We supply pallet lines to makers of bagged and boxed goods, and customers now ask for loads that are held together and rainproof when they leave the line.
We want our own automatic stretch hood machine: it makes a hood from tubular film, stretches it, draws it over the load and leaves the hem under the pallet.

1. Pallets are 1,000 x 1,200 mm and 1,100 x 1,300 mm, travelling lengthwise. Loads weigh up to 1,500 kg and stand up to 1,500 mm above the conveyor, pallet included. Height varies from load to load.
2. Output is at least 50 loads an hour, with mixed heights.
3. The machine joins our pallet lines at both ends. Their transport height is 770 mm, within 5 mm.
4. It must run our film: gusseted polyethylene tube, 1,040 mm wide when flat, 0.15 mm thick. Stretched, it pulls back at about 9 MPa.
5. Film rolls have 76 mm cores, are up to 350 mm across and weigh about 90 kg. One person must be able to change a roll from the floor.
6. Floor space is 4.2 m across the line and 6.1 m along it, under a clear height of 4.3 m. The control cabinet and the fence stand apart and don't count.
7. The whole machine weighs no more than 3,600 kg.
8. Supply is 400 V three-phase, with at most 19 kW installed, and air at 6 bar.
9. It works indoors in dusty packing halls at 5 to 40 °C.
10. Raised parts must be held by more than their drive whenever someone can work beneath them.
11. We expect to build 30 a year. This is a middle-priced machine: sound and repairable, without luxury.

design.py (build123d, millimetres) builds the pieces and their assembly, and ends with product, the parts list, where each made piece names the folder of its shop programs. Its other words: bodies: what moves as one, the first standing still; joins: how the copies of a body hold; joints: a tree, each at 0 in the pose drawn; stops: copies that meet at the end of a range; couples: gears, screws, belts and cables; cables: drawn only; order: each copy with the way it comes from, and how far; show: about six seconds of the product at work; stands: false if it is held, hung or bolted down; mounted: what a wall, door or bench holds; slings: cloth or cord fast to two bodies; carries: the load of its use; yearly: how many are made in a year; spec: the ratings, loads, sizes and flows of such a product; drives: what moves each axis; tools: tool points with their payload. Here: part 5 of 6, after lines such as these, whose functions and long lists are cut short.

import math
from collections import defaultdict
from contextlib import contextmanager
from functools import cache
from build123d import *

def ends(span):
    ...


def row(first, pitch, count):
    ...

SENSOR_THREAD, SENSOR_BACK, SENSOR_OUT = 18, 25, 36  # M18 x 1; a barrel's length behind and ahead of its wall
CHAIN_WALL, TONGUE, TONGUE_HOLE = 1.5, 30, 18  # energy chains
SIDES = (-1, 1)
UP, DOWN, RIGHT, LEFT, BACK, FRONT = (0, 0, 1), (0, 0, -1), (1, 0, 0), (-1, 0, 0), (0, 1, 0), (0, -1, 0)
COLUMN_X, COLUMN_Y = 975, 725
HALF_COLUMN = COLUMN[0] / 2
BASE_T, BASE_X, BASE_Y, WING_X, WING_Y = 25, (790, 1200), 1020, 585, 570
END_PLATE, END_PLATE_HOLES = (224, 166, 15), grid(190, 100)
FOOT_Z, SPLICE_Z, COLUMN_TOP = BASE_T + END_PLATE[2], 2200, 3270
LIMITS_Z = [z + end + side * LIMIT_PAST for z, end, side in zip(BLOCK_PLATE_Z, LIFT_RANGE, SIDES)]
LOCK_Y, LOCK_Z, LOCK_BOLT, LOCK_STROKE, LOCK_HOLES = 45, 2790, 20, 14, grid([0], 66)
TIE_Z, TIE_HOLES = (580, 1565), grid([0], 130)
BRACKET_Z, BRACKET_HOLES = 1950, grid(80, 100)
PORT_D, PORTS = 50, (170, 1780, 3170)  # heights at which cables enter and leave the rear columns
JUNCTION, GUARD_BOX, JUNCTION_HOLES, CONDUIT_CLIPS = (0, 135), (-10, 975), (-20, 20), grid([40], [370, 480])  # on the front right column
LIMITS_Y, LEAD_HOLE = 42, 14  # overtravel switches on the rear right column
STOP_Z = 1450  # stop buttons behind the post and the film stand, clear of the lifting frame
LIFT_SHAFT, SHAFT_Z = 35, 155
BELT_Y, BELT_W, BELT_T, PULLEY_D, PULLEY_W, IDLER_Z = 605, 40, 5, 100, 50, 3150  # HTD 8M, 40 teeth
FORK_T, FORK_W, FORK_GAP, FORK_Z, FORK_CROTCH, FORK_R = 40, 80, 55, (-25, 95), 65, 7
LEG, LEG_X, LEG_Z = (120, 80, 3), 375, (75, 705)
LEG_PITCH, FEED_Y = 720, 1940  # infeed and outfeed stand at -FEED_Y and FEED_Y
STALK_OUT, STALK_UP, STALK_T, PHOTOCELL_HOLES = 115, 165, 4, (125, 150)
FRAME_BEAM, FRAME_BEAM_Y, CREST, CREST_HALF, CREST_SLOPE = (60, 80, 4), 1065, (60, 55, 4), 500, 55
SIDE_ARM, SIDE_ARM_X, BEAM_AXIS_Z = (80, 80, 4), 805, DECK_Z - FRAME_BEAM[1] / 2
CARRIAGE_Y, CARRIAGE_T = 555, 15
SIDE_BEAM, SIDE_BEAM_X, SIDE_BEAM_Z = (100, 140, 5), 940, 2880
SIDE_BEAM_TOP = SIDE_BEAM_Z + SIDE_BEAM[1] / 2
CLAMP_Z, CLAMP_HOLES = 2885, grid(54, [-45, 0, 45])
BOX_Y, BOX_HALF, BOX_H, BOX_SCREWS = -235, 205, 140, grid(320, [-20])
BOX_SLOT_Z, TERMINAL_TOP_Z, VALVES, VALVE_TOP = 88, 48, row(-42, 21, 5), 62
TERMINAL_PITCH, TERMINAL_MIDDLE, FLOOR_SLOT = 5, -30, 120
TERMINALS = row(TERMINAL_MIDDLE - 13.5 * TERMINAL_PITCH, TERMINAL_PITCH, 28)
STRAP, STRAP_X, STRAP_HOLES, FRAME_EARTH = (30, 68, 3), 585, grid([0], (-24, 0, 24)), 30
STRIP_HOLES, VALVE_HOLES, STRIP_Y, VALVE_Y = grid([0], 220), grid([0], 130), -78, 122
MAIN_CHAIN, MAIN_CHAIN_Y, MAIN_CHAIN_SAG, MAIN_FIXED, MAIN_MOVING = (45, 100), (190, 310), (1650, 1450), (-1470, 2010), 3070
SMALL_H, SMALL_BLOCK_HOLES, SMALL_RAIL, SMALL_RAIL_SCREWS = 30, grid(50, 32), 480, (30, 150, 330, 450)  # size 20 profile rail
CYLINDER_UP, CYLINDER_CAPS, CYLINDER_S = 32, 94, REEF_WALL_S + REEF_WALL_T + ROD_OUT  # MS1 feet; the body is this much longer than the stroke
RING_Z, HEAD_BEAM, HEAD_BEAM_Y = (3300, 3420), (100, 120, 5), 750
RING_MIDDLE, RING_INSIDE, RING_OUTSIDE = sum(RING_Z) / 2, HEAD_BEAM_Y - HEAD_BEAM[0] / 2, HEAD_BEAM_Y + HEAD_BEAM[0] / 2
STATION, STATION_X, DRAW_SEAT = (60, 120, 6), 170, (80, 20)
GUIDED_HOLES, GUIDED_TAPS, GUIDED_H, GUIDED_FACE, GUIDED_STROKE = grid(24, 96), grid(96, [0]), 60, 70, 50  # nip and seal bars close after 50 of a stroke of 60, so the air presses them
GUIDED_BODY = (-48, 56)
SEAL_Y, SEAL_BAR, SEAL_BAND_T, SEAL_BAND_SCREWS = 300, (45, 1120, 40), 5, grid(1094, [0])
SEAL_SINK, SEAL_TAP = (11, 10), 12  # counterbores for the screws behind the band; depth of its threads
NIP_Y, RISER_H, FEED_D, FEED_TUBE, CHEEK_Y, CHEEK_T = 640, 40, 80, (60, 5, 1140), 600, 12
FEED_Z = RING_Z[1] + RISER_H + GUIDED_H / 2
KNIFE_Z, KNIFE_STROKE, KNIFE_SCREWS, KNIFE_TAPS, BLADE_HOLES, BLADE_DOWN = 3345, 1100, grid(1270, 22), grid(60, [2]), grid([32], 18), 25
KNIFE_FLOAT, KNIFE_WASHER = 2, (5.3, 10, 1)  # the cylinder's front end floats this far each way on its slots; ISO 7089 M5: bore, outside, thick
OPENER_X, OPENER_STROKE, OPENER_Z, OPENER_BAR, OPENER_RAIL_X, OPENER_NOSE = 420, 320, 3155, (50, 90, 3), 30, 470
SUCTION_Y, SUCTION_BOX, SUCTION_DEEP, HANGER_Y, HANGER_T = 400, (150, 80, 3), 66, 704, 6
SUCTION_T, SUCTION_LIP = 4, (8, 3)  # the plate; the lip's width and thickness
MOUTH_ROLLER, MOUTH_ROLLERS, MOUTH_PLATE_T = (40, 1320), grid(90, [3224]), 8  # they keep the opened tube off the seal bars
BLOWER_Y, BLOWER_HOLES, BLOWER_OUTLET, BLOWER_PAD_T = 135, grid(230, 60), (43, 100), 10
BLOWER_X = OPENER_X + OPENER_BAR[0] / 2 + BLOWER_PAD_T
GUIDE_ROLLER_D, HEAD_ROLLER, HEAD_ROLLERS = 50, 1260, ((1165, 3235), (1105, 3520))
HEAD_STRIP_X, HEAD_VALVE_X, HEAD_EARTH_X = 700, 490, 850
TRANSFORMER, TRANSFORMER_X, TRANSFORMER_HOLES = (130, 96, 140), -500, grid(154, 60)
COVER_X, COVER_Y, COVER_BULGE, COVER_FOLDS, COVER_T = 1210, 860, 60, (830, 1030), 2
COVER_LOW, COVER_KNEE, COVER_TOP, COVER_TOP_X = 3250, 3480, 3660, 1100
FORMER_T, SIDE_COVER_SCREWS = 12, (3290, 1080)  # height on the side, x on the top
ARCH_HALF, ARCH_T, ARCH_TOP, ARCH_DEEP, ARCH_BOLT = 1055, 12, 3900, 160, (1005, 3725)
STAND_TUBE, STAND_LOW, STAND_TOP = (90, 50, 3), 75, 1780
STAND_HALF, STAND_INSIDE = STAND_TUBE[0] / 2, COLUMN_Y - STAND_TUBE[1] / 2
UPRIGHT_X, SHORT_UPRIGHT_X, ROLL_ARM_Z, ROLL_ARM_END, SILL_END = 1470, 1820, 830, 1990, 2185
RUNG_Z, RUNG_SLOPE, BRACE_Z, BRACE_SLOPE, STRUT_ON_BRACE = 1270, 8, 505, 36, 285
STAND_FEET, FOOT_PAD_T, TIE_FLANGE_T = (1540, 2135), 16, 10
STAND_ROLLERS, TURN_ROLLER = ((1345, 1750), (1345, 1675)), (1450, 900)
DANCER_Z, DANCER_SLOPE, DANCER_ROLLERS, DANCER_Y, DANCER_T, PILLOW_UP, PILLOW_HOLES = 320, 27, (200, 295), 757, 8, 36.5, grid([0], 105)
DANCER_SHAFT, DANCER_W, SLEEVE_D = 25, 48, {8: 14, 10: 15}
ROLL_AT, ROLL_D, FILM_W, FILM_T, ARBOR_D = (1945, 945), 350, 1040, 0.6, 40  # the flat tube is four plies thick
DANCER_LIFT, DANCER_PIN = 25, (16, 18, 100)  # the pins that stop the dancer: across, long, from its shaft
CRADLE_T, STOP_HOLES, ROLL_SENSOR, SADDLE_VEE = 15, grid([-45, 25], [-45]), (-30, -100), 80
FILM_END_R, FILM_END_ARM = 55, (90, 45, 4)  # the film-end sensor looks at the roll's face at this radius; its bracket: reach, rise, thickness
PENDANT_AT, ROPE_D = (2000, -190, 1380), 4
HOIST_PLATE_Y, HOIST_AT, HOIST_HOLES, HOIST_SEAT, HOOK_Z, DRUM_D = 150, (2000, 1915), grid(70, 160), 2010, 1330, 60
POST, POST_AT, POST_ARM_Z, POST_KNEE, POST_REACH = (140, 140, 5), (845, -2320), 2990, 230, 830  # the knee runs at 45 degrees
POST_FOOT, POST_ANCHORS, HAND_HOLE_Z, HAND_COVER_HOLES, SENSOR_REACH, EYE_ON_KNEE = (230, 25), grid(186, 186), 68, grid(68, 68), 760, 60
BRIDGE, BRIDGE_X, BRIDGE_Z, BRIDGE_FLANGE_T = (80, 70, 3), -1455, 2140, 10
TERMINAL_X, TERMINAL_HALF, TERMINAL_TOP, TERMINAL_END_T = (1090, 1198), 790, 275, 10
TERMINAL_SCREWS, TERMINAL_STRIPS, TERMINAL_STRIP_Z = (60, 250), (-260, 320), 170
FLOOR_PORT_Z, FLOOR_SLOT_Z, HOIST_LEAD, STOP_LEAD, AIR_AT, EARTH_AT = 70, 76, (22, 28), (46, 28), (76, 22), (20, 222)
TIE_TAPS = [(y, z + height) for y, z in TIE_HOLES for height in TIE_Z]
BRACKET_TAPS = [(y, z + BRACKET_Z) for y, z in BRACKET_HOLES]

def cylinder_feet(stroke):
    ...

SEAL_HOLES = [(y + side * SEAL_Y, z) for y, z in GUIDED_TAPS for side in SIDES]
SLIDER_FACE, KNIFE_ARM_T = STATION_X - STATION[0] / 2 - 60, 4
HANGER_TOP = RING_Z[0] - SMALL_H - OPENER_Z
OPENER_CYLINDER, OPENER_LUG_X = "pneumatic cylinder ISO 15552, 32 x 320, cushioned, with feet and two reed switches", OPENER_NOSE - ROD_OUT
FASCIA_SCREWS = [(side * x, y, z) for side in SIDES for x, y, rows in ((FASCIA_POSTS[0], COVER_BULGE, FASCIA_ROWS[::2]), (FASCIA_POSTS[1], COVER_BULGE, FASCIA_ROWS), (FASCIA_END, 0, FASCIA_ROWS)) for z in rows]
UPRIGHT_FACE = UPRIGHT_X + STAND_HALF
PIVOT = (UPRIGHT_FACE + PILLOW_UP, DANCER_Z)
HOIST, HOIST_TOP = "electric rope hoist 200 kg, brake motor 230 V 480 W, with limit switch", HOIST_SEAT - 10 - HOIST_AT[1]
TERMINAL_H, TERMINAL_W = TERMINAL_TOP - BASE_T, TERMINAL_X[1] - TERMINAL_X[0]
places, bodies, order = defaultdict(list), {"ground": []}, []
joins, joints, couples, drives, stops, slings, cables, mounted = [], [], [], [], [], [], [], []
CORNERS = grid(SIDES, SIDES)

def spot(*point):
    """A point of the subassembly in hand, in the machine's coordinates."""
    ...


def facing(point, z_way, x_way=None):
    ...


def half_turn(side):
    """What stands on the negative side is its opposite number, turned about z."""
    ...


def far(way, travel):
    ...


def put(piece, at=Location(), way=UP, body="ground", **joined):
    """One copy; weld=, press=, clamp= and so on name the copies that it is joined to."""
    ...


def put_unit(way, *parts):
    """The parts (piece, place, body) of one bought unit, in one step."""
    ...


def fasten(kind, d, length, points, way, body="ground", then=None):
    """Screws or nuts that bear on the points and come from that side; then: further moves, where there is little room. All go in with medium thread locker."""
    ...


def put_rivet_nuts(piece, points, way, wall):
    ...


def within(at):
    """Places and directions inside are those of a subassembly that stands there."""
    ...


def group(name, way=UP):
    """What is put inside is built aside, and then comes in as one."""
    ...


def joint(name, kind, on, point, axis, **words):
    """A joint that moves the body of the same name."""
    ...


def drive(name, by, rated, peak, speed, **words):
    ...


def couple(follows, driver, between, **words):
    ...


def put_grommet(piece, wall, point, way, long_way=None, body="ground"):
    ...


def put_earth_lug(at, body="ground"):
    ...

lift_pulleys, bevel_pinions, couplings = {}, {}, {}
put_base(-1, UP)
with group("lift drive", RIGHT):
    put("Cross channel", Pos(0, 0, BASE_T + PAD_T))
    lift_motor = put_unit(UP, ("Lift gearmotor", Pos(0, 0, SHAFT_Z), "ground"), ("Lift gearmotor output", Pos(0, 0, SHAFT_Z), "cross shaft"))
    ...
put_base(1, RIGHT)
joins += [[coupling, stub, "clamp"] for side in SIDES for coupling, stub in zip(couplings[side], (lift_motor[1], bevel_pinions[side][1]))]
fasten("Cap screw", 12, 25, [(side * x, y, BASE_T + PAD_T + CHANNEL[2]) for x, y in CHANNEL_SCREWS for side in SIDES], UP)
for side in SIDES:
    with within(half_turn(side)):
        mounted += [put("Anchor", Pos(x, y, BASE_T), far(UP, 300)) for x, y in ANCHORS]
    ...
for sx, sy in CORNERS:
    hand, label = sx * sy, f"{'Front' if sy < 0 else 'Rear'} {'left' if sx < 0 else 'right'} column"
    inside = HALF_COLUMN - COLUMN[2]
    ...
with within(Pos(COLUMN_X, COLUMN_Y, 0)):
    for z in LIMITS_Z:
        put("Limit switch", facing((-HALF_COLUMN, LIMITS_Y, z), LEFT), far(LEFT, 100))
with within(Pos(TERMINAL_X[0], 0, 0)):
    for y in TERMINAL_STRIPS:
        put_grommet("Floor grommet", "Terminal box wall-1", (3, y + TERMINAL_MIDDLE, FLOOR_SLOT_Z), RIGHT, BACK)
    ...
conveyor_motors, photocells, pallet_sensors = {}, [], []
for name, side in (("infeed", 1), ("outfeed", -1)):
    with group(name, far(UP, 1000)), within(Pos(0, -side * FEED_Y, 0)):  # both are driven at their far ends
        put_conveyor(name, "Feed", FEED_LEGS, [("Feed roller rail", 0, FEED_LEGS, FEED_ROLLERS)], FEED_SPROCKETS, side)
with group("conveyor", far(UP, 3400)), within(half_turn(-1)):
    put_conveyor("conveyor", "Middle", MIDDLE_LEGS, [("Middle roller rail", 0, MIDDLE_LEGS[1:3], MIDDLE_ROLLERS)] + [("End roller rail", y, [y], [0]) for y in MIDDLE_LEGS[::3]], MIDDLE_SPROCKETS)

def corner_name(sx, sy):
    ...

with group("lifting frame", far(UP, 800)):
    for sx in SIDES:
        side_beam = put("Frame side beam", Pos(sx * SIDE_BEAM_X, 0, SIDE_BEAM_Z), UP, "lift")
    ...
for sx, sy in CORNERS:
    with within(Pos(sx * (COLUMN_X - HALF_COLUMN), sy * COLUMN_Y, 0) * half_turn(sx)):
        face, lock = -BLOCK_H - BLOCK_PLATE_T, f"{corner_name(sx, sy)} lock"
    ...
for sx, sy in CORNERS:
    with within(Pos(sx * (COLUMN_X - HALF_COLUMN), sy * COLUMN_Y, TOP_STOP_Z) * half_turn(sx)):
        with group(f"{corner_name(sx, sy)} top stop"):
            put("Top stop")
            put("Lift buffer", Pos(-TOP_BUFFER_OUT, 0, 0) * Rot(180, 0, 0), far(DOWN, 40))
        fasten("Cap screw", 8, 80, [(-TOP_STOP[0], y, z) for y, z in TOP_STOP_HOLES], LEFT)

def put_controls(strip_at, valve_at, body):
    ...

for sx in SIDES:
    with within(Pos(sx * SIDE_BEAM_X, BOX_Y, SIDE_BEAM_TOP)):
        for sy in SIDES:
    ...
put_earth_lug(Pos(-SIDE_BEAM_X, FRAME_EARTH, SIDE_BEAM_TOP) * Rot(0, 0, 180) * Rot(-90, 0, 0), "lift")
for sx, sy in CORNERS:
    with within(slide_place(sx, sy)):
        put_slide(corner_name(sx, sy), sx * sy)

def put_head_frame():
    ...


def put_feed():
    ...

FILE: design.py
def put_knife():
    wall, parked = STATION_X - STATION[0] / 2, -KNIFE_STROKE / 2
    with within(Pos(0, 0, KNIFE_Z)):
        with group("knife", [(-20, 0, 0), (0, 0, -250)]):
            cylinder = put_unit(UP, ("Knife cylinder", Pos(wall, 0, 0), "ground"), ("Knife slider", Pos(wall, parked, 0), "knife"))
            put("Knife arm", Pos(0, parked, 0), LEFT, "knife")
            fasten("Cap screw", 5, 12, [(SLIDER_FACE - KNIFE_ARM_T, y + parked, z) for y, z in KNIFE_TAPS], LEFT, "knife")
            put("Blade", Pos(0, parked, -BLADE_DOWN), UP, "knife")
            fasten("Cap screw", 4, 6, [(x, y + parked, 1 - BLADE_DOWN) for x, y in BLADE_HOLES], UP, "knife")
        for y, z in KNIFE_SCREWS:
            put("Knife washer", facing((wall - 40, y, z), LEFT), [far(LEFT, 10), (0, 0, -200)])
        fasten("Cap screw", 5, 50, [(wall - 40 - KNIFE_WASHER[2], y, z) for y, z in KNIFE_SCREWS], LEFT, then=(0, 0, -200))
        joint("knife", "slide", "ground", (SLIDER_FACE, parked, 0), BACK, range=[0, KNIFE_STROKE])
        drive("knife", cylinder, 250, 295, 800)


def put_seal_bar(name):
    face = -GUIDED_FACE - SEAL_BAR[0]
    with within(Pos(STATION_X, 0, RING_Z[0] - GUIDED_H / 2)):
        with group(name, DOWN):
            put("Seal bar", Pos(face, 0, 0), UP, name)
            for end in SIDES:
                cylinder = put_unit(RIGHT, ("Guided cylinder", Pos(0, end * SEAL_Y, 0), "ground"), ("Guided plate", Pos(0, end * SEAL_Y, 0), name))
            fasten("Cap screw", 6, 45, [(face + SEAL_SINK[1], y, z) for y, z in SEAL_HOLES], LEFT, name)
            put("Seal band", Pos(face, 0, 0), LEFT, name)
            fasten("Button screw", 5, 8, [(face - 1.5, y, z) for y, z in SEAL_BAND_SCREWS], LEFT, name)
        fasten("Cap screw", 6, 70, [(x, y + end * SEAL_Y, -GUIDED_H / 2) for x, y in GUIDED_HOLES for end in SIDES], DOWN)
        joint(name, "slide", "ground", (0, SEAL_Y, 0), LEFT, range=[0, GUIDED_STROKE])
        drive(name, cylinder, 1300, 1500, 100)


def put_opener(name):
    under = Rot(180, 0, 0)
    for end in SIDES:
        put_unit(DOWN, ("Opener rail", Pos(OPENER_RAIL_X, end * HEAD_BEAM_Y, RING_Z[0]) * under, "ground"), ("Opener block", Pos(OPENER_X, end * HEAD_BEAM_Y, RING_Z[0]) * under, name))
        fasten("Cap screw", 5, 16, [(OPENER_RAIL_X + x, end * HEAD_BEAM_Y, RING_Z[0] - 9) for x in SMALL_RAIL_SCREWS], DOWN)
    with within(Pos(OPENER_X, 0, OPENER_Z)):
        half = OPENER_BAR[0] / 2
        with group(name, far(DOWN, 300)):
            bar = put("Opener bar", Location(), UP, name)
            put("Opener lug", Pos(OPENER_LUG_X - OPENER_X, 0, OPENER_BAR[1] / 2), UP, name, weld=bar)
            for end in SIDES:
                put("Opener hanger", half_turn(end) * Pos(0, HANGER_Y, 0), (0, end, 0), name, weld=bar)
                box = put("Suction box", Pos(-half, end * SUCTION_Y, 0), LEFT, name, weld=bar)
                plate = put("Suction plate", Pos(-half - SUCTION_DEEP, end * SUCTION_Y, 0), LEFT, name, weld=box)
                put("Suction lip", Pos(-half - SUCTION_DEEP - SUCTION_T, end * SUCTION_Y, 0), LEFT, name, glue=plate)
            put("Blower pad", Pos(half, BLOWER_Y, 0), RIGHT, name, weld=bar)
            put("Blower", Pos(half + BLOWER_PAD_T, BLOWER_Y, 0), RIGHT, name)
            fasten("Cap screw", 6, 16, [(half + BLOWER_PAD_T + 8, y + BLOWER_Y, z) for y, z in BLOWER_HOLES], RIGHT, name)
        fasten("Cap screw", 5, 12, [(x, y + end * HEAD_BEAM_Y, HANGER_TOP - HANGER_T) for x, y in SMALL_BLOCK_HOLES for end in SIDES], DOWN, name)
    nose = Pos(OPENER_NOSE, 0, RING_Z[0] - CYLINDER_UP) * under
    cylinder = put_unit([(45, 0, 0), (0, 0, -400)], ("Opener cylinder", nose, "ground"), ("Opener piston", nose, name))
    for x, y in cylinder_feet(OPENER_STROKE):
        fasten("Cap screw", 6, 10, [(OPENER_NOSE + x, y, RING_Z[0] - 4)], DOWN, then=[(0, 3 * y, 0), (300, 0, 0), (0, 0, -300)] if x < 0 else (0, 0, -300))
    joint(name, "slide", "ground", (OPENER_X, HEAD_BEAM_Y, RING_Z[0]), LEFT, range=[0, OPENER_STROKE])
    drive(name, cylinder, 410, 480, 200)


def put_rollers(piece, centres, length, wall, screw, way, body="ground"):
    """Rollers along y between two walls."""
    for x, z in centres:
        put(piece, Pos(x, 0, z), way, body)
    for end in SIDES:
        fasten("Bolt", 8, screw, [(x, end * (length / 2 + wall), z) for x, z in centres], (0, end, 0), body)


with group("head", far(UP, 800)):
    put_head_frame()
    put_knife()
    put_feed()
    for side, label in ((-1, "left"), (1, "right")):
        with within(half_turn(side)):
            put_seal_bar(f"{label} seal")
    put_rollers("Mouth roller", MOUTH_ROLLERS, MOUTH_ROLLER[1], MOUTH_PLATE_T, 20, DOWN)
    for side, label in ((-1, "left"), (1, "right")):
        with within(half_turn(side)):
            put_opener(f"{label} opener")
    put_rollers("Head roller", HEAD_ROLLERS, HEAD_ROLLER, 8, 20, RIGHT)
    put_controls(*(Pos(x, HEAD_BEAM_Y, RING_Z[1]) * Rot(0, 0, 90) for x in (HEAD_STRIP_X, HEAD_VALVE_X)), "ground")
    put_earth_lug(Pos(HEAD_EARTH_X, HEAD_BEAM_Y, RING_Z[1]) * Rot(0, 0, 90) * Rot(-90, 0, 0))
    with within(Pos(TRANSFORMER_X, HEAD_BEAM_Y, RING_Z[1])):
        put("Seal transformer")
        fasten("Cap screw", 5, 10, [(x, y, 3) for x, y in TRANSFORMER_HOLES], UP)
for sy in SIDES:
    for row_y in ends(END_PLATE_HOLES[-1][1] * 2)[::sy]:
        fasten("Cap screw", 12, 28, [(sx * COLUMN_X + x, sy * COLUMN_Y + y, COLUMN_TOP) for x, y in END_PLATE_HOLES if y == row_y for sx in SIDES], DOWN, then=(0, sy * 500, 0))

# Lift belts: each hangs from an idler fork, which its draw bolt tensions, and is clamped to the frame
for sx, sy in CORNERS:
    idler, shaft_body = f"{corner_name(sx, sy)} idler", "right shaft" if sx > 0 else "left shaft"
    with within(Pos(sx * COLUMN_X, sy * BELT_Y, IDLER_Z) * half_turn(sy)):
        way_in = [(0, -120, 0), (sx * sy * 60, 0, -60), (sx * sy * 300, 0, 0)]
        with group(idler, way_in):
            put("Idler fork")
            pulley, _ = put_unit(DOWN, ("Idler pulley", Location(), idler), ("Idler hub", Location(), "ground"))
            fasten("Cap screw", 12, 80, [(0, -FORK_W / 2, 0)], FRONT)
        fasten("Nut", 16, 0, [(0, 0, FORK_Z[1])], UP, then=way_in)  # locks the draw bolt
        fasten("Nut", 16, 0, [(0, 0, RING_Z[0] - IDLER_Z)], DOWN, then=[way_in[0], (0, 0, -60), *way_in[1:]])  # and holds it down on its seat
        fasten("Bolt", 16, 220, [(0, 0, RING_Z[1] + DRAW_SEAT[1] - IDLER_Z)], UP)
        joint(idler, "hinge", "ground", (0, 0, 0), BACK)
    belt = put("Lift belt", Pos(sx * COLUMN_X, sy * BELT_Y, SHAFT_Z), "threaded")
    couple(idler, shaft_body, (pulley, lift_pulleys[sx, sy]), belt=belt)
    with within(Pos(sx * (COLUMN_X - PULLEY_D / 2 - BELT_T), sy * BELT_Y, CLAMP_Z) * half_turn(sx)):
        clamp = put("Belt clamp", Location(), [(20, 0, 0), (0, 0, -300)], "lift")
        fasten("Cap screw", 6, 25, [(BELT_T + 8, y, z) for y, z in CLAMP_HOLES], RIGHT, "lift", then=(0, 0, -300))
couple("right shaft", "lift", (lift_pulleys[1, 1], clamp), belt=belt, ratio=360 / (40 * 8))  # 40 teeth of 8 mm
couple("cross shaft", "right shaft", bevel_pinions[1][::-1], ratio=1, unit=True)
couple("left shaft", "cross shaft", bevel_pinions[-1], ratio=1, unit=True)  # the left-hand gearbox
drive("lift", lift_motor, 7000, 12000, 500, brake=True)  # 26.5 N m x 15 x 0.9 on a pitch radius of 51 mm

# The film stand, bolted to the two right columns
def put_junction_box(at, thin_wall=None):
    with within(at):
        if thin_wall:
            put_rivet_nuts("Small rivet nut", [(x, 0, 0) for x in JUNCTION_HOLES], FRONT, thin_wall)
        put("Junction box", Location(), FRONT)
        fasten("Cap screw", 5, 20 if thin_wall else 12, [(x, -6, 0) for x in JUNCTION_HOLES], FRONT, then=(0, -60, 0))


def put_stop_station(at, thin_wall=None):
    with within(at):
        if thin_wall:
            put_rivet_nuts("Small rivet nut", [(x, 0, 0) for x in JUNCTION_HOLES], BACK, thin_wall)
        put_unit(BACK, ("Stop box", Location(), "ground"), ("Stop button", Location(), "ground"))
        fasten("Cap screw", 5, 20 if thin_wall else 12, [(x, 6, 0) for x in JUNCTION_HOLES], BACK, then=(0, 80, 0))


def put_stand_side(sy, cross_bars):
    way = (0, sy, 0)
    with within(Pos(0, sy * COLUMN_Y, 0)):
        upright = put("Stand upright", Pos(UPRIGHT_X, 0, STAND_LOW), way, weld=cross_bars[:2])
        for y, z in PILLOW_HOLES:
            put("Long sleeve", Pos(UPRIGHT_X, y, DANCER_Z + z), LEFT, weld=upright)
        put("Short sleeve", Pos(TURN_ROLLER[0], 0, TURN_ROLLER[1]), way, weld=upright)
        sill = put("Stand sill", Pos(UPRIGHT_FACE, 0, STAND_LOW + STAND_HALF), way, weld=upright)
        arm = put("Roll arm", Pos(UPRIGHT_FACE, 0, ROLL_ARM_Z), way, weld=upright)
        top = put("Stand top bar", Pos(UPRIGHT_FACE, 0, STAND_TOP - STAND_HALF), way, weld=[upright] + cross_bars[2:])
        short = put("Stand short upright", Pos(SHORT_UPRIGHT_X, 0, ROLL_ARM_Z + STAND_HALF), way, weld=[arm, top])
        put("Stand rung", Pos(UPRIGHT_FACE, 0, RUNG_Z) * Rot(0, -RUNG_SLOPE, 0), way, weld=[upright, short])
        slope = Pos(UPRIGHT_FACE, 0, BRACE_Z) * Rot(0, -BRACE_SLOPE, 0)
        brace = put("Stand brace", slope, way, weld=[upright, arm])
        put("Stand strut", slope * Pos(STRUT_ON_BRACE, 0, -STAND_HALF) * Rot(0, 90, 0), way, weld=[brace, sill])
        for x in STAND_FEET:
            put("Stand foot pad", Pos(x, 0, STAND_LOW), DOWN, weld=sill)
        put("Stand roller bracket", Pos(UPRIGHT_X - STAND_HALF, sy * (4 - STAND_TUBE[1] / 2), STAND_TOP), LEFT, weld=upright)
        for turn, side in ((0, -1), (DANCER_LIFT, 1)):
            put("Dancer pin", Pos(PIVOT[0], sy * (STAND_TUBE[1] + DANCER_PIN[1]) / 2, PIVOT[1]) * Rot(0, turn - DANCER_SLOPE, 0) * Pos(-DANCER_PIN[2], 0, side * (DANCER_W + DANCER_PIN[0]) / 2), way, weld=upright)
        put("Roll cradle", Pos(ROLL_AT[0], sy * (STAND_TUBE[1] - CRADLE_T) / 2, ROLL_AT[1]), UP, weld=arm)
    return upright, sill, arm, top, short

with group("film stand", far(RIGHT, 400)):
    bar_places = ((UPRIGHT_X + 20, STAND_LOW + STAND_HALF), (UPRIGHT_X + 20, STAND_TOP - STAND_HALF), (SHORT_UPRIGHT_X + 15, STAND_TOP - STAND_HALF))
    stand_sides = {-1: put_stand_side(-1, [])}
    cross_bars = [put("Stand cross bar", Pos(x, 0, z), BACK, weld=stand_sides[-1][k]) for (x, z), k in zip(bar_places, (0, 0, 3))]
    stand_sides[1] = put_stand_side(1, cross_bars)
    hoist_plates = [put("Hoist plate", Pos(UPRIGHT_X, sy * HOIST_PLATE_Y, STAND_TOP), weld=cross_bars[1:]) for sy in SIDES]
    put("Hoist seat", Pos(HOIST_AT[0], 0, HOIST_SEAT), RIGHT, weld=hoist_plates)
    with within(Pos(ROLL_AT[0], -STAND_INSIDE, ROLL_AT[1] - FILM_END_R)):
        put("Film end bracket", Pos(0, 0, -FILM_END_ARM[1]), BACK, weld=stand_sides[-1][2])
        put("Diffuse sensor", facing((0, FILM_END_ARM[0], 0), BACK), far(BACK, 60))
    put_stop_station(Pos(SHORT_UPRIGHT_X, COLUMN_Y + STAND_TUBE[1] / 2, STOP_Z), stand_sides[1][4])
    for sy in SIDES:
        upright, sill, arm, top, _ = stand_sides[sy]
        for x, z, tube_end in ((SILL_END, STAND_LOW + STAND_HALF, sill), (ROLL_ARM_END, ROLL_ARM_Z, arm), (SHORT_UPRIGHT_X + STAND_HALF, STAND_TOP - STAND_HALF, top)):
            put("Tube plug", Pos(x, sy * COLUMN_Y, z), RIGHT, press=tube_end)
        put("Tube plug", Pos(UPRIGHT_X, sy * COLUMN_Y, STAND_TOP) * Rot(0, -90, 0), UP, press=upright)
        for x in STAND_FEET:
            put("Stand foot", Pos(x, sy * COLUMN_Y, 0), DOWN)
        with within(Pos(UPRIGHT_X - STAND_HALF, sy * COLUMN_Y, 0)):
            put_rivet_nuts("Large rivet nut", [(0, y, z) for y, z in TIE_TAPS], LEFT, upright)
        for z in TIE_Z:
            with group(f"stand tie {len(places['Stand tie']) + 1}", LEFT), within(Pos(0, sy * COLUMN_Y, z)):
                tie = put("Stand tie", Pos(COLUMN_X + HALF_COLUMN + TIE_FLANGE_T, 0, 0))
                put("Tie flange", Pos(COLUMN_X + HALF_COLUMN, 0, 0), LEFT, weld=tie)
                put("Tie flange", Pos(UPRIGHT_X - STAND_HALF - TIE_FLANGE_T, 0, 0), RIGHT, weld=tie)
        fasten("Bolt", 10, 35, [(UPRIGHT_X - STAND_HALF - TIE_FLANGE_T, sy * COLUMN_Y + y, z) for y, z in TIE_TAPS], LEFT)
        outside = COLUMN_Y + STAND_TUBE[1] / 2
        put("Arbor stop", Pos(ROLL_AT[0] - 10, sy * outside, ROLL_AT[1]) * half_turn(sy) * Pos(10, 0, 0), (0, sy, 0))
        put("Brake saddle", Pos(ROLL_AT[0], sy * (outside - 1.5 * CRADLE_T), ROLL_AT[1]))
        fasten("Button screw", 8, 45, [(ROLL_AT[0] + x, sy * (outside + 3), ROLL_AT[1] + z) for x, z in STOP_HOLES], (0, sy, 0))
        for x, z in STOP_HOLES:
            put("Saddle washer", facing((ROLL_AT[0] + x, sy * (outside - 2 * CRADLE_T), ROLL_AT[1] + z), (0, -sy, 0)), far((0, -sy, 0), 30))
        fasten("Nut", 8, 0, [(ROLL_AT[0] + x, sy * (outside - 2 * CRADLE_T - 2), ROLL_AT[1] + z) for x, z in STOP_HOLES], (0, -sy, 0))
    put_rollers("Stand roller", STAND_ROLLERS, 2 * STAND_INSIDE, 8, 20, LEFT)
    put_rollers("Stand roller", [TURN_ROLLER], 2 * STAND_INSIDE, STAND_TUBE[1], 65, LEFT)
    with within(Pos(PIVOT[0], 0, PIVOT[1])):
        with group("dancer shaft", [(60, 0, 0), (0, -1700, 0)]):
            shaft = put("Dancer shaft", Location(), UP, "dancer")
            for sy in SIDES:
                _, insert = put_unit((0, sy, 0), ("Pillow block", Pos(0, sy * COLUMN_Y, 0), "ground"), ("Pillow insert", facing((0, sy * (COLUMN_Y - 16), 0), (0, sy, 0)), "dancer"))
                joins.append([insert, shaft, "clamp"])
        for sy in SIDES:
            fasten("Bolt", 10, 120, [(-PILLOW_UP - STAND_TUBE[0], sy * COLUMN_Y + y, z) for y, z in PILLOW_HOLES], LEFT)
            fasten("Nut", 10, 0, [(14 - PILLOW_UP, sy * COLUMN_Y + y, z) for y, z in PILLOW_HOLES], RIGHT)
        with within(Rot(0, -DANCER_SLOPE, 0)):
            for sy in SIDES:
                put("Dancer arm", Pos(0, sy * (DANCER_Y + DANCER_T / 2), 0), (0, sy, 0), "dancer")
                fasten("Bolt", 8, 20, [(0, sy * (DANCER_Y + DANCER_T), 0)], (0, sy, 0), "dancer")
            put_rollers("Dancer roller", [(-x, 0) for x in DANCER_ROLLERS], 2 * DANCER_Y, DANCER_T, 20, LEFT, "dancer")
        joint("dancer", "hinge", "ground", (0, 0, 0), BACK, range=[0, DANCER_LIFT], holds_by="load")  # it lies in the loop of the film
        stops += [{"joint": "dancer", "at": at, "between": ["Dancer arm-1", f"Dancer pin-{k}"]} for k, at in enumerate((0, DANCER_LIFT), 1)]
    put_junction_box(Pos(ROLL_AT[0] + ROLL_SENSOR[0], -COLUMN_Y - STAND_TUBE[1] / 2, ROLL_AT[1] + ROLL_SENSOR[1]), stand_sides[-1][2])
    with within(Pos(HOIST_AT[0], 0, HOIST_AT[1])):
        hoist = put_unit(far(RIGHT, 300), ("Hoist body", Location(), "ground"), ("Hoist motor", Location(), "ground"), ("Hoist drum", Location(), "hoist drum"))
        fasten("Cap screw", 8, 20, [(x, y, HOIST_TOP + 10) for x, y in HOIST_HOLES], UP)
        joint("hoist drum", "hinge", "ground", (0, 0, 0), BACK)
        joint("hoist hook", "cord", "ground", ((DRUM_D + ROPE_D) / 2, 0, 0), DOWN, range=[-250, 1150])  # down to the floor, while the saddles are empty
        drive("hoist drum", hoist[1:], 64, 110, 300, brake=True)
        couples.append({"follows": "hoist hook", "drive": "hoist drum", "ratio": math.radians((DRUM_D + ROPE_D) / 2), "drum": hoist[2]})
    put("Hoist hook", Pos(HOIST_AT[0] + (DRUM_D + ROPE_D) / 2, 0, HOOK_Z), RIGHT, "hoist hook")
    put("Pendant", Pos(*PENDANT_AT), RIGHT, "pendant")
    joint("pendant", "ball", "ground", PENDANT_AT, UP, slack=True)  # it hangs on its cord
fasten("Bolt", 10, 35, [(COLUMN_X + HALF_COLUMN + TIE_FLANGE_T, sy * COLUMN_Y + y, z) for y, z in TIE_TAPS for sy in SIDES], RIGHT)

with group("film roll", [(0, 0, 60), (500, 0, 0)]), within(Pos(ROLL_AT[0], 0, ROLL_AT[1])):
    arbor = put("Arbor", Location(), UP, "unwind")
    put("Film roll", Location(), far(FRONT, 1400), "unwind", clamp=arbor)
    joint("unwind", "hinge", "ground", (0, 0, 0), FRONT)  # its weight keeps it in the saddles; the hoist lifts it out once the web is cut
put("Film web", Location(), "threaded")

# The measuring post, with the ultrasonic sensor over the infeed
with within(Pos(*POST_AT, 0)):
    with group("post"):
        post_foot = put("Post foot")
        post = put("Post", Pos(0, 0, POST_FOOT[1]), weld=post_foot)
        with within(Pos(0, 0, POST_ARM_Z - POST_KNEE) * Rot(0, -45, 0)):
            knee = put("Post knee", weld=post)
            put("Lifting eye", Pos(POST[0] / 2, 0, EYE_ON_KNEE), RIGHT, weld=knee)
        post_arm = put("Post arm", Pos(-POST_KNEE, 0, POST_ARM_Z), LEFT, weld=knee)
        put("Post cap", Pos(-POST_REACH, 0, POST_ARM_Z), LEFT, weld=post_arm)
        put("Height sensor", Pos(-SENSOR_REACH, 0, POST_ARM_Z - POST[0] / 2), DOWN)
        put_grommet("Lead grommet", post, (0, POST[1] / 2, POST_FOOT[1] + HAND_HOLE_Z), BACK)
        put("Hand hole cover", Pos(0, -POST[1] / 2, POST_FOOT[1] + HAND_HOLE_Z), FRONT)
        put_stop_station(Pos(0, POST[1] / 2, STOP_Z))
        fasten("Button screw", 5, 8, [(x, -POST[1] / 2 - 2, z + POST_FOOT[1] + HAND_HOLE_Z) for x, z in HAND_COVER_HOLES], FRONT)
    mounted += [post_foot] + [put("Post anchor", Pos(x, y, POST_FOOT[1]), far(UP, 40)) for x, y in POST_ANCHORS]

# The bridge from which the two large energy chains hang
BRIDGE_FACE = -COLUMN_X - HALF_COLUMN
with group("chain bridge", LEFT):
    bridge_bar = put("Bridge bar", Pos(BRIDGE_X, 0, BRIDGE_Z + BRIDGE[1] / 2))
    put("Bridge plate", Pos(MAIN_FIXED[0] - 6, sum(MAIN_CHAIN_Y) / 2, MAIN_FIXED[1] + TONGUE_HOLE), DOWN, weld=bridge_bar)
    for sy in SIDES:
        bracket = put("Bridge bracket", Pos(BRIDGE_FACE - BRIDGE_FLANGE_T, sy * COLUMN_Y, BRACKET_Z), DOWN, weld=bridge_bar)
        put("Bridge flange", Pos(BRIDGE_FACE, sy * COLUMN_Y, BRACKET_Z), RIGHT, weld=bracket)
fasten("Cap screw", 10, 35, [(BRIDGE_FACE - BRIDGE_FLANGE_T, sy * COLUMN_Y + y, z) for y, z in BRACKET_TAPS for sy in SIDES], LEFT)
for piece, y in zip(("Power chain", "Signal chain"), MAIN_CHAIN_Y):
    slings.append([put(piece, Pos(MAIN_FIXED[0], y, MAIN_FIXED[1]), "threaded"), "ground", "lift"])
    across = [y + offset for offset in ends(MAIN_CHAIN[1] / 2)]
    fasten("Button screw", 5, 8, [(MAIN_FIXED[0] + CHAIN_WALL, y, MAIN_FIXED[1] + TONGUE_HOLE) for y in across], RIGHT)
    fasten("Button screw", 5, 8, [(-SIDE_BEAM_X - SIDE_BEAM[0] / 2 - 6 - CHAIN_WALL, y, MAIN_MOVING + TONGUE_HOLE) for y in across], LEFT, "lift")

# Covers
with within(Pos(0, -RING_OUTSIDE - FORMER_T - ARCH_T, 0)):
    put("Arch", Pos(0, ARCH_T / 2, COVER_TOP))
    for x, z, length in [(side * ARCH_BOLT[0], ARCH_BOLT[1], 28) for side in SIDES] + [(0, ARCH_TOP - 60, 30)]:
        put("Arch washer", facing((x, 0, z), FRONT), FRONT)
        fasten("Cap screw", 12, length, [(x, -3, z)], FRONT)
    fasten("Nut", 12, 0, [(0, ARCH_T, ARCH_TOP - 60)], BACK)
for side in SIDES:
    with within(half_turn(side)):
        rows = ends(2 * RING_OUTSIDE + FORMER_T)
        put("Side cover", Pos(COVER_X, 0, COVER_LOW), RIGHT)
        fasten("Button screw", 5, 10, [(COVER_X, y, SIDE_COVER_SCREWS[0]) for y in rows], RIGHT)
        fasten("Button screw", 5, 10, [(SIDE_COVER_SCREWS[1], y, COVER_TOP) for y in rows], UP)
        put("Fascia", Pos(0, COVER_Y, COVER_LOW), BACK)
        fasten("Button screw", 5, 10, [(x, COVER_Y + y, z) for x, y, z in FASCIA_SCREWS], BACK)
put_junction_box(Pos(COLUMN_X + JUNCTION[0], -COLUMN_Y - HALF_COLUMN, JUNCTION[1]))
put_junction_box(Pos(COLUMN_X + HALF_COLUMN, GUARD_BOX[0] - COLUMN_Y, GUARD_BOX[1]) * Rot(0, 0, 90))
for x, z in CONDUIT_CLIPS:
    put("Conduit clip", Pos(COLUMN_X + x, -COLUMN_Y - HALF_COLUMN, z), FRONT)
    fasten("Button screw", 5, 8, [(COLUMN_X + x, -COLUMN_Y - HALF_COLUMN - 1.5, z)], FRONT)


CABLE, SERVO_CABLE, SIGNAL, HOSE, EARTH, ROPE = "black rubber", "#26262c rubber", "#3a3c42 rubber", "#303236 plastic", "#8fae2a plastic", "steel"


def lay(d, finish, *route):
    """A cable through corners, each rounded to four diameters; a body's name holds for the corners that follow it."""
    owners, points, body = [], [], "ground"
    for item in route:
        if isinstance(item, str):
            body = item
        else:
            owners.append(body)
            points.append(item if isinstance(item, Vector) else Vector(spot(*item)))
    runs = [b - a for a, b in zip(points, points[1:])]
    wanted = [0] + [4 * d * math.tan(math.radians(a.get_angle(b)) / 2) for a, b in zip(runs, runs[1:])] + [0]
    room = [min(1, (run.length - 1) / (a + b + 1e-6)) for run, a, b in zip(runs, wanted, wanted[1:])]
    entry = lambda k, point, run: [owners[k], [round(v, 2) for v in point], [round(v, 4) for v in run.normalized()]]
    through = [entry(0, points[0], runs[0])]
    for k, (before, after) in enumerate(zip(runs, runs[1:]), 1):
        back = wanted[k] * min(room[k - 1], room[k])
        through += [entry(k, points[k] - before.normalized() * back, before)] * (back > 0.5) + [entry(k, points[k] + after.normalized() * back, after)]
    cables.append({"d": d, "finish": finish, "through": through + [entry(-1, points[-1], runs[-1])]})


def return_way(route, apart=(6, -9, 10)):
    """The way of a cylinder's return hose: next to the route, from and to the same faces."""
    shifted = lambda point, shift: tuple(Vector(point) + shift)
    on_face = lambda end, near: shifted(end, Vector(apart) - (way := (Vector(near) - Vector(end)).normalized()) * way.dot(Vector(apart)))
    return [on_face(*route[:2]), *[shifted(point, Vector(apart)) for point in route[1:-1]], on_face(route[-1], route[-2])]


def lay_hoses(*route, back=None):
    lay(8, HOSE, *route)
    lay(8, HOSE, *return_way(back or route))


def seen_from(frame, *points):
    """Points of another subassembly."""
    return [(frame * Pos(*point)).position for point in points]


def half_circle(centre, radius, start, place):
    """The corners of a half turn anticlockwise from the start angle; place maps (u, v) to a point."""
    corner = radius / math.cos(math.radians(15))
    return [place(centre[0] + corner * math.cos(math.radians(a)), centre[1] + corner * math.sin(math.radians(a))) for a in row(start + 15, 30, 6)]


# From the inlet to the two strips and the earth screw in the terminal box
STRIP_FACE, INLET_X, INLET_Y = TERMINAL_X[0] + 3 + TERMINAL_TOP_Z, TERMINAL_X[0] + TERMINAL_W / 2, TERMINAL_HALF - 25
for y, heights in zip(TERMINAL_STRIPS, ((104, 120, 136), (200, 184, 168))):
    for k, z, x in zip((4, 13, 22), heights, row(STRIP_FACE - 34, 14, 3)):
        lay(14, CABLE, (INLET_X + 28, INLET_Y, z), (INLET_X + 28, y + 330, z), (x, y + 170, TERMINAL_TOP - 18), (x, y + TERMINALS[k], TERMINAL_TOP - 18), (x, y + TERMINALS[k], TERMINAL_STRIP_Z + 28))
earth_x, earth_y, earth_z = TERMINAL_X[0] + EARTH_AT[0] + 24, TERMINAL_HALF - TERMINAL_END_T - 4, BASE_T + EARTH_AT[1]
lay(6, EARTH, (INLET_X, INLET_Y, 198), (INLET_X, 720, 198), (earth_x + 35, 720, earth_z), (earth_x + 35, earth_y, earth_z), (earth_x, earth_y, earth_z))
air_inlet = (TERMINAL_X[0] + AIR_AT[0], TERMINAL_HALF - SENSOR_BACK, BASE_T + AIR_AT[1])


def from_strip(side, k, x):
    """Down from terminal k, out of the box and under the shaft cover, as far as x."""
    y = TERMINAL_STRIPS[side > 0] + TERMINALS[k]
    return [(STRIP_FACE - 8, y, TERMINAL_STRIP_Z - 28), (STRIP_FACE - 8, y, FLOOR_PORT_Z), (x, y, FLOOR_PORT_Z)]


def on_floor(side, k, d, x):
    """The same, and on along the floor under the conveyors to x."""
    way = from_strip(side, k, BASE_X[0] - 20)
    y = way[0][1] - (TERMINAL_STRIPS[0] - 60 if side < 0 else 0)  # those from the front strip lie under the cross channel
    return way + [(BASE_X[0] - 70, way[0][1], 45)] * (side < 0) + [(BASE_X[0] - 140, y, d / 2 + 0.5), (x, y, d / 2 + 0.5)]


# Lift motor and conveyor motors with their encoders, height sensor and the stop button on the post
for k, d, x in ((0, 14, 112), (4, 7, 128)):
    way = from_strip(1, k, x)
    lay(d, CABLE, *way, (x, way[0][1], SHAFT_Z + 105))
for name, first, lane in (("conveyor", 0, 280), ("infeed", 4, 250), ("outfeed", 8, 270)):
    for d, finish, k, along_box in ((10, CABLE, first, 195), (6, SIGNAL, first + 2, 155)):
        gland, = seen_from(conveyor_motors[name], (-150, along_box, -110))
        x, z = lane - 5 * (k - first), d / 2 + 0.5
        lay(d, finish, *on_floor(-1, k, d, x), (x, gland.Y, z), (gland.X, gland.Y, z), gland)
for (frame, body), (side, k, lane) in zip(photocells, ((-1, 13, 205), (-1, 12, 220), (1, 25, 220), (1, 24, 205))):
    x, y, z = frame.position
    out, leg_y = math.copysign(1, x), side * (FEED_Y - LEG_PITCH + LEG[1] / 2 + 4)
    down_the_leg = [(lane, leg_y + side * 60, 3), (out * 290, leg_y + side * 60, 3), (out * 328, leg_y, 60), (out * 328, leg_y, LEG_Z[1] - 50), (out * 345, leg_y + side * 50, LEG_Z[1] - 50), (out * 370, leg_y + side * 60, LEG_Z[1] - 260)]
    up_the_stalk = [(x + out * across, y - side * along_y, z + up) for across, along_y, up in ((8, 20, -300), (8, 20, 20), (STALK_OUT - 15, 35, 70), (STALK_OUT - 15, 35, PHOTOCELL_HOLES[0]), (STALK_OUT - 15, 11, PHOTOCELL_HOLES[0]))]
    lay(5, SIGNAL, *on_floor(side, k, 5, lane), *down_the_leg, body, *up_the_stalk)  # its loop follows the guide
for k, (x, y, z) in enumerate(pallet_sensors):
    lane = -190 - 8 * k
    lay(5, SIGNAL, *on_floor(-1, 15 + k, 5, lane), (lane, y, 3), (lane, y, z - 90), (x, y, z - 50), (x, y, z))
post_x, post_y, lead_z, sensor_z = *POST_AT, POST_FOOT[1] + HAND_HOLE_Z, POST_ARM_Z - POST[0] / 2 + 50
for k, lane, x, up_the_post in (
        (20, 190, post_x - 2.6, [(post_x, post_y, POST_ARM_Z - POST_KNEE), (post_x - POST_KNEE - 30, post_y, sensor_z + 50), (post_x - SENSOR_REACH, post_y, sensor_z + 50), (post_x - SENSOR_REACH, post_y, sensor_z)]),
        (22, 180, post_x + 2.6, [(post_x + 10, post_y, STOP_Z), (post_x, post_y + 40, STOP_Z), (post_x, post_y + POST[1] / 2, STOP_Z)])):
    y = post_y + 320 - lane
    lay(5, SIGNAL, *on_floor(-1, k, 5, lane), (lane, y, 3), (post_x - 160, y, 3), (x, y, lead_z), (x, post_y, lead_z), *up_the_post)

# The film stand: the conduit to the roll's sensor box and its sensor, the stop button, the hoist's supply, its pendant and its rope
box_x, box_y, clip_x = COLUMN_X + JUNCTION[0], -COLUMN_Y - HALF_COLUMN, COLUMN_X + CONDUIT_CLIPS[0][0] + 17
sensor_x, sensor_y, sensor_z = ROLL_AT[0] + ROLL_SENSOR[0], -COLUMN_Y - STAND_TUBE[1] / 2 - 18, ROLL_AT[1] + ROLL_SENSOR[1]
lay(6, SIGNAL, (STRIP_FACE - 10, TERMINAL_STRIPS[0] + TERMINALS[0] - TERMINAL_PITCH / 2, PORTS[0]), (STRIP_FACE - 10, -COLUMN_Y, PORTS[0]), (box_x + 40, -COLUMN_Y, PORTS[0]), (box_x, -COLUMN_Y, JUNCTION[1]), (box_x, box_y, JUNCTION[1]))
lay(12, CABLE, (box_x + 14, box_y - 18, JUNCTION[1] + 25), (box_x + 14, box_y - 18, 215), (clip_x + 6, box_y - 28, 290), (clip_x + 6, box_y - 28, 620), (clip_x + 26, box_y - 7, 720), (clip_x + 36, box_y - 7, GUARD_BOX[1] - 90), (clip_x + 36, box_y - 12, GUARD_BOX[1]), (clip_x + 36, GUARD_BOX[0] - COLUMN_Y - 28, GUARD_BOX[1]))
lay(16, CABLE, (box_x - 8, box_y - 18, JUNCTION[1] + 25), (box_x - 8, box_y - 18, 225), (clip_x, box_y - 9.7, 290), (clip_x, box_y - 9.7, 590), (1150, box_y - 9.7, 590), (1340, -800, 545), (1500, -795, 545), (1680, -790, 620), (sensor_x - 60, sensor_y - 8, 730), (sensor_x, sensor_y, 770), (sensor_x, sensor_y, sensor_z - 25))
lead_x, lead_z, behind = TERMINAL_X[0] + HOIST_LEAD[0], BASE_T + HOIST_LEAD[1], COLUMN_Y + STAND_TUBE[1] / 2 + 5
lay(8, CABLE, (lead_x, TERMINAL_STRIPS[1] + 70, TERMINAL_STRIP_Z - 35), (lead_x, TERMINAL_STRIPS[1] + 70, lead_z), (lead_x, 850, lead_z), (UPRIGHT_X + 20, 850, lead_z), (UPRIGHT_X + 20, 790, 400), (UPRIGHT_X + 20, behind, 520), (UPRIGHT_X + 20, behind, STAND_TOP + 12),
    (SHORT_UPRIGHT_X, COLUMN_Y, STAND_TOP + 5), (SHORT_UPRIGHT_X + 50, 600, STAND_TOP + 5), (SHORT_UPRIGHT_X + 50, 250, STAND_TOP + 5), (SHORT_UPRIGHT_X + 50, 200, STAND_TOP + 30), (SHORT_UPRIGHT_X + 50, PENDANT_AT[1], STAND_TOP + 30), (HOIST_AT[0] - 55, PENDANT_AT[1], STAND_TOP + 30))
stop_x, eye_y, eye_z, round_x = TERMINAL_X[0] + STOP_LEAD[0], FILM_END_ARM[0] - SENSOR_BACK - STAND_INSIDE, ROLL_AT[1] - FILM_END_R, ROLL_ARM_END - 12
lay(5, SIGNAL, (stop_x, TERMINAL_STRIPS[1] + 70, TERMINAL_STRIP_Z - 35), (stop_x, TERMINAL_STRIPS[1] + 70, lead_z), (stop_x, 840, lead_z), (UPRIGHT_X + 30, 840, lead_z), (UPRIGHT_X + 30, 790, 400), (UPRIGHT_X + 30, behind, 520),
    (UPRIGHT_X + 30, behind, ROLL_ARM_Z), (SHORT_UPRIGHT_X, behind, ROLL_ARM_Z), (SHORT_UPRIGHT_X, behind, STOP_Z - 120), (SHORT_UPRIGHT_X, behind + 20, STOP_Z - 70), (SHORT_UPRIGHT_X, behind + 20, STOP_Z - 34))
lay(5, SIGNAL, (sensor_x + 28, sensor_y, sensor_z), (round_x, sensor_y, sensor_z), (round_x, sensor_y, sensor_z - 85), (round_x, eye_y - 40, sensor_z - 85), (round_x, eye_y - 40, eye_z), (ROLL_AT[0], eye_y - 25, eye_z), (ROLL_AT[0], eye_y, eye_z))
lay(9, CABLE, (*PENDANT_AT[:2], HOIST_AT[1] - 135), "pendant", PENDANT_AT)
rope_x = HOIST_AT[0] + (DRUM_D + ROPE_D) / 2
lay(ROPE_D, ROPE, (rope_x, 0, HOIST_AT[1]), "hoist hook", (rope_x, 0, HOOK_Z + 170))


# Up the rear right column: the overtravel switches, and the head's three mains and its earth
def riser_x(z):
    """Where a cable rises in a rear column, by its height in the port."""
    return COLUMN_X - 22 + 1.5 * z


def into_column(y, z, start=None):
    """start: the way so far, if it doesn't begin at the rear strip."""
    x = STRIP_FACE + 10
    return [*(start or [(x, TERMINAL_STRIPS[1] + 100, PORTS[0] + z)]), (x, COLUMN_Y + y, PORTS[0] + z), (riser_x(z), COLUMN_Y + y, PORTS[0] + z)]


for z, lane in zip(LIMITS_Z, (-8, 8)):
    x = COLUMN_X + lane
    lay(5, SIGNAL, *into_column(15, lane), (riser_x(lane), COLUMN_Y + 15, z - 150), (x, COLUMN_Y + LIMITS_Y, z - 60), (x, COLUMN_Y + LIMITS_Y, z), (COLUMN_X - HALF_COLUMN + 25, COLUMN_Y + LIMITS_Y, z))
strip_end, strip_z, valve_z = HEAD_STRIP_X - TERMINALS[0] + TERMINAL_PITCH / 2, RING_Z[1] + 25, RING_Z[1] + 45
for d, finish, y, z, start, end in (
        (16, CABLE, 0, 12, None, lambda x: [(x, COLUMN_Y, strip_z + 30), (strip_end + 90, HEAD_BEAM_Y, strip_z), (strip_end, HEAD_BEAM_Y, strip_z)]),
        (8, SIGNAL, -15, 0, None, lambda x: [(x, COLUMN_Y - 15, strip_z + 30), (strip_end + 90, HEAD_BEAM_Y - 16, strip_z), (strip_end, HEAD_BEAM_Y - 16, strip_z)]),
        (6, EARTH, 16, 0, None, lambda x: [(x, COLUMN_Y + 16, strip_z), (HEAD_EARTH_X + 110, HEAD_BEAM_Y, RING_Z[1] + 4), (HEAD_EARTH_X + 24, HEAD_BEAM_Y, RING_Z[1] + 4)]),
        (12, HOSE, 0, -12, [air_inlet, (air_inlet[0], 600, air_inlet[2]), (STRIP_FACE + 10, 600, PORTS[0] - 12)], lambda x: [(x, COLUMN_Y, valve_z + 70), (HEAD_VALVE_X, HEAD_BEAM_Y, valve_z + 70), (HEAD_VALVE_X, HEAD_BEAM_Y, RING_Z[1] + VALVE_TOP)])):
    outside = COLUMN_X + 165 - 1.5 * z
    lay(d, finish, *into_column(y, z, start), (riser_x(z), COLUMN_Y + y, PORTS[2] - z), (outside, COLUMN_Y + y, PORTS[2] - z), *end(outside))


# In the head; what goes to the left half passes over the feed roller
def from_head(x, z, y, to_x):
    """Forward from the strip or the valves to the lane y, and along it."""
    start = [(x, HEAD_BEAM_Y - (33 if z == valve_z else 28), z), (x, y, z)]
    return start + ([(x, y, FEED_Z + 105)] if to_x < 0 else []) + [(to_x, y, FEED_Z + 105 if to_x < 0 else z)] * (to_x != x)


terminal_x, valve_x, seal_z = [HEAD_STRIP_X - y for y in TERMINALS], [HEAD_VALVE_X - y for y in VALVES], RING_Z[0] - GUIDED_H / 2
lay(9, CABLE, *from_head(terminal_x[25], strip_z, 675, terminal_x[25]), (terminal_x[25] - 100, 675, FEED_Z + 50), (FEED_D / 2 + 210, 675, FEED_Z + 50))
lay(6, SIGNAL, (HEAD_STRIP_X - 100, HEAD_BEAM_Y + 20, strip_z), (HEAD_VALVE_X + 56, HEAD_BEAM_Y + 20, strip_z - 8))
lay_hoses(*from_head(valve_x[4], valve_z, NIP_Y - 10, -STATION_X), (-STATION_X, NIP_Y - 10, FEED_Z + GUIDED_H / 2))
lay_hoses(*[(-STATION_X, side * y, z) for side in SIDES for y, z in ((NIP_Y - 60, FEED_Z), (NIP_Y - 110, FEED_Z), (NIP_Y - 190, RING_Z[1] + 5))[::-side]])
lay_hoses(*from_head(valve_x[3], valve_z, 640, STATION_X - 50), (STATION_X - 50, 640, KNIFE_Z + 20))
transformer_y, transformer_top = HEAD_BEAM_Y - TRANSFORMER[1] / 2, RING_Z[1] + TRANSFORMER[2]
lay(9, CABLE, *from_head(terminal_x[19], strip_z, 563, TRANSFORMER_X), (TRANSFORMER_X, HEAD_BEAM_Y, FEED_Z + 110), (TRANSFORMER_X, HEAD_BEAM_Y, transformer_top))
to_band = {-1: [(TRANSFORMER_X - 40, transformer_y, strip_z + 25), (TRANSFORMER_X - 40, 650, strip_z + 25), (-245, 650, strip_z + 25), (-245, 620, seal_z)],
           1: [(TRANSFORMER_X + 45, transformer_y, FEED_Z + 25), (TRANSFORMER_X + 45, 551, FEED_Z + 25), (TRANSFORMER_X + 45, 551, FEED_Z + 125), (245, 551, FEED_Z + 125), (245, 551, seal_z), (180, 620, seal_z)]}
for side, label in ((-1, "left"), (1, "right")):
    k, lane = (side + 1) // 2, 575 - 12 * side
    lay_hoses(*from_head(valve_x[2], valve_z, lane, side * 280), (side * 280, lane, seal_z), (side * 280, SEAL_Y, seal_z), (side * (STATION_X + GUIDED_BODY[1]), SEAL_Y, seal_z))
    link = [(STATION_X + GUIDED_BODY[1], seal_z), (STATION_X + 100, seal_z), (STATION_X + 100, RING_Z[1] + 15)]  # over the head's tie, clear of the opener
    lay_hoses(*[(side * x, end * (SEAL_Y - 40), z) for end in SIDES for x, z in link[::-end]])
    to_cap = lambda x: [*from_head(valve_x[1 - k], valve_z, lane + 36, x), (x, lane + 36, RING_Z[0] - CYLINDER_UP), (x, 24, RING_Z[0] - CYLINDER_UP)]
    lay_hoses(*to_cap(side * (OPENER_NOSE + OPENER_STROKE + CYLINDER_CAPS - 13)), back=to_cap(side * (OPENER_NOSE + 12)))
    band, band_z = side * (STATION_X - GUIDED_FACE - SEAL_BAR[0] - 1), seal_z + side * 5
    lay(10, CABLE, *to_band[side], f"{label} seal", (band, 620, band_z), (band, SEAL_BAR[1] / 2, band_z))
    box_x, box_z = side * (BLOWER_X + 130), OPENER_Z - 62
    lay(8, CABLE, *from_head(terminal_x[9 + 4 * k], strip_z, lane - 48, side * 640), (side * 640, lane - 48, seal_z), (side * 640, 430, seal_z - 20), f"{label} opener", (side * 780, 330, box_z + 20), (box_x, side * BLOWER_Y + 110, box_z), (box_x, side * BLOWER_Y + 30, box_z))

# To the lifting frame: across the floor, up the rear left column, along under the bridge and through the two hanging chains
BOX_LANE_Z, strip_top, valve_top = SIDE_BEAM_TOP + BOX_SLOT_Z, SIDE_BEAM_TOP + TERMINAL_TOP_Z, SIDE_BEAM_TOP + VALVE_TOP

def in_box(sx, x, z, end, k):
    """Through the slot at that end of a frame box, down to terminal k, or valve -k."""
    y = BOX_Y + (STRIP_Y + TERMINALS[k] if k >= 0 else VALVE_Y + VALVES[k])
    return [(sx * (SIDE_BEAM_X + x), BOX_Y + end * (BOX_HALF + 45), BOX_LANE_Z + z), (sx * (SIDE_BEAM_X + x), y, BOX_LANE_Z + z), (sx * (SIDE_BEAM_X + x), y, strip_top if k >= 0 else valve_top)]


earth_end = [(-SIDE_BEAM_X, FRAME_EARTH + 90, SIDE_BEAM_TOP + 4), (-SIDE_BEAM_X, FRAME_EARTH + 24, SIDE_BEAM_TOP + 4)]
for d, finish, k, chain, y, z, lane, end in (
        (17, CABLE, 10, 0, 0, 12, 0, in_box(-1, 0, 12, 1, 3)),  # stretch servos and their brakes
        (12, CABLE, 14, 0, 15, 0, -15, in_box(-1, -15, 12, 1, 8)),  # reef servos, and 24 V
        (6, EARTH, 22, 0, -12, -13, 0, earth_end),
        (12, SIGNAL, 19, 1, -15, 0, 15, in_box(-1, 15, 12, 1, 15)),  # encoders and field bus
        (12, HOSE, None, 1, 0, -12, 26, in_box(-1, 26, 3, 1, -1))):
    if k:
        start = on_floor(1, k, d, 140 - BASE_X[0])
    else:
        hose_y = TERMINAL_STRIPS[1] + TERMINALS[-1] + TERMINAL_PITCH
        start = [air_inlet, (air_inlet[0], 660, air_inlet[2]), (air_inlet[0], 520, FLOOR_PORT_Z), (air_inlet[0], hose_y, FLOOR_PORT_Z), (BASE_X[0] - 20, hose_y, FLOOR_PORT_Z), (BASE_X[0] - 140, hose_y + 20, 6.5), (140 - BASE_X[0], hose_y + 20, 6.5)]
    floor_y, outside, chain_y = start[-1][1], -COLUMN_X - 150 - 1.5 * z, MAIN_CHAIN_Y[chain] + 1.5 * z
    fixed_x, moving_x = MAIN_FIXED[0] + MAIN_CHAIN[0] / 2, -SIDE_BEAM_X - SIDE_BEAM[0] / 2 - 6 - MAIN_CHAIN[0] / 2
    radius, over_plate = (moving_x - fixed_x) / 2, MAIN_MOVING + 108
    loop = half_circle((fixed_x + radius, MAIN_CHAIN_SAG[chain] + radius), radius, 180, lambda x, z: (x, chain_y, z))
    lay(d, finish, *start, (20 - BASE_X[0], floor_y, FLOOR_PORT_Z), (outside, floor_y, FLOOR_PORT_Z), (outside, COLUMN_Y + y, PORTS[0] + z), (-riser_x(z), COLUMN_Y + y, PORTS[0] + z), (-riser_x(z), COLUMN_Y + y, PORTS[1] - z), (outside, COLUMN_Y + y, PORTS[1] - z),
        (outside - 40, COLUMN_Y - 60, PORTS[1] + 90), (fixed_x, COLUMN_Y - 60, BRIDGE_Z - 40 + 1.5 * z), (fixed_x, chain_y, BRIDGE_Z - 40 + 1.5 * z), *loop, "lift", (moving_x, chain_y, over_plate), (-SIDE_BEAM_X - lane, chain_y - 90, over_plate), *end)


def to_side_arm(sx, sy, lane, box_z, x, z, k):
    """From a frame box down to the carriage plate, and into the side arm."""
    arm_x, y = sx * (SIDE_ARM_X + x), sy * (CARRIAGE_Y - 60 - z)
    way = in_box(sx, lane, box_z, sy, k)[::-1]
    way[-1] = (way[-1][0], y, way[-1][2])
    return way + [(arm_x, y, way[-1][2]), (arm_x, y, BEAM_AXIS_Z - 2 + z)]


# From the left box to the right one, through the front beam
for d, finish, lane, z, k in ((14, CABLE, 0, 0, 21), (9, SIGNAL, -15, 11.5, 25), (8, HOSE, 15, -11.5, -5)):
    halves = [to_side_arm(sx, -1, lane, 12, 0, z, k) + [(sx * SIDE_ARM_X, -FRAME_BEAM_Y - 8, BEAM_AXIS_Z - 1 + z)] for sx in SIDES]
    lay(d, finish, "lift", *halves[0], *halves[1][::-1])

for sx in SIDES:
    lay(6, SIGNAL, "lift", *[(sx * SIDE_BEAM_X, BOX_Y + y, SIDE_BEAM_TOP + 20) for y in (STRIP_Y + 100, VALVE_Y - 56)])

# To the two locks, over the carriage plates
for sx in SIDES:
    x, lock_y, z = sx * (SIDE_ARM_X + 5), -sx * (COLUMN_Y - LOCK_Y), BOX_LANE_Z + 12
    lay(6, HOSE, "lift", *in_box(sx, 12, -2, -sx, -3)[::-1], (x, -sx * (CARRIAGE_Y - 25), z), (x, lock_y, z), (x, lock_y, LOCK_Z + 22.5))
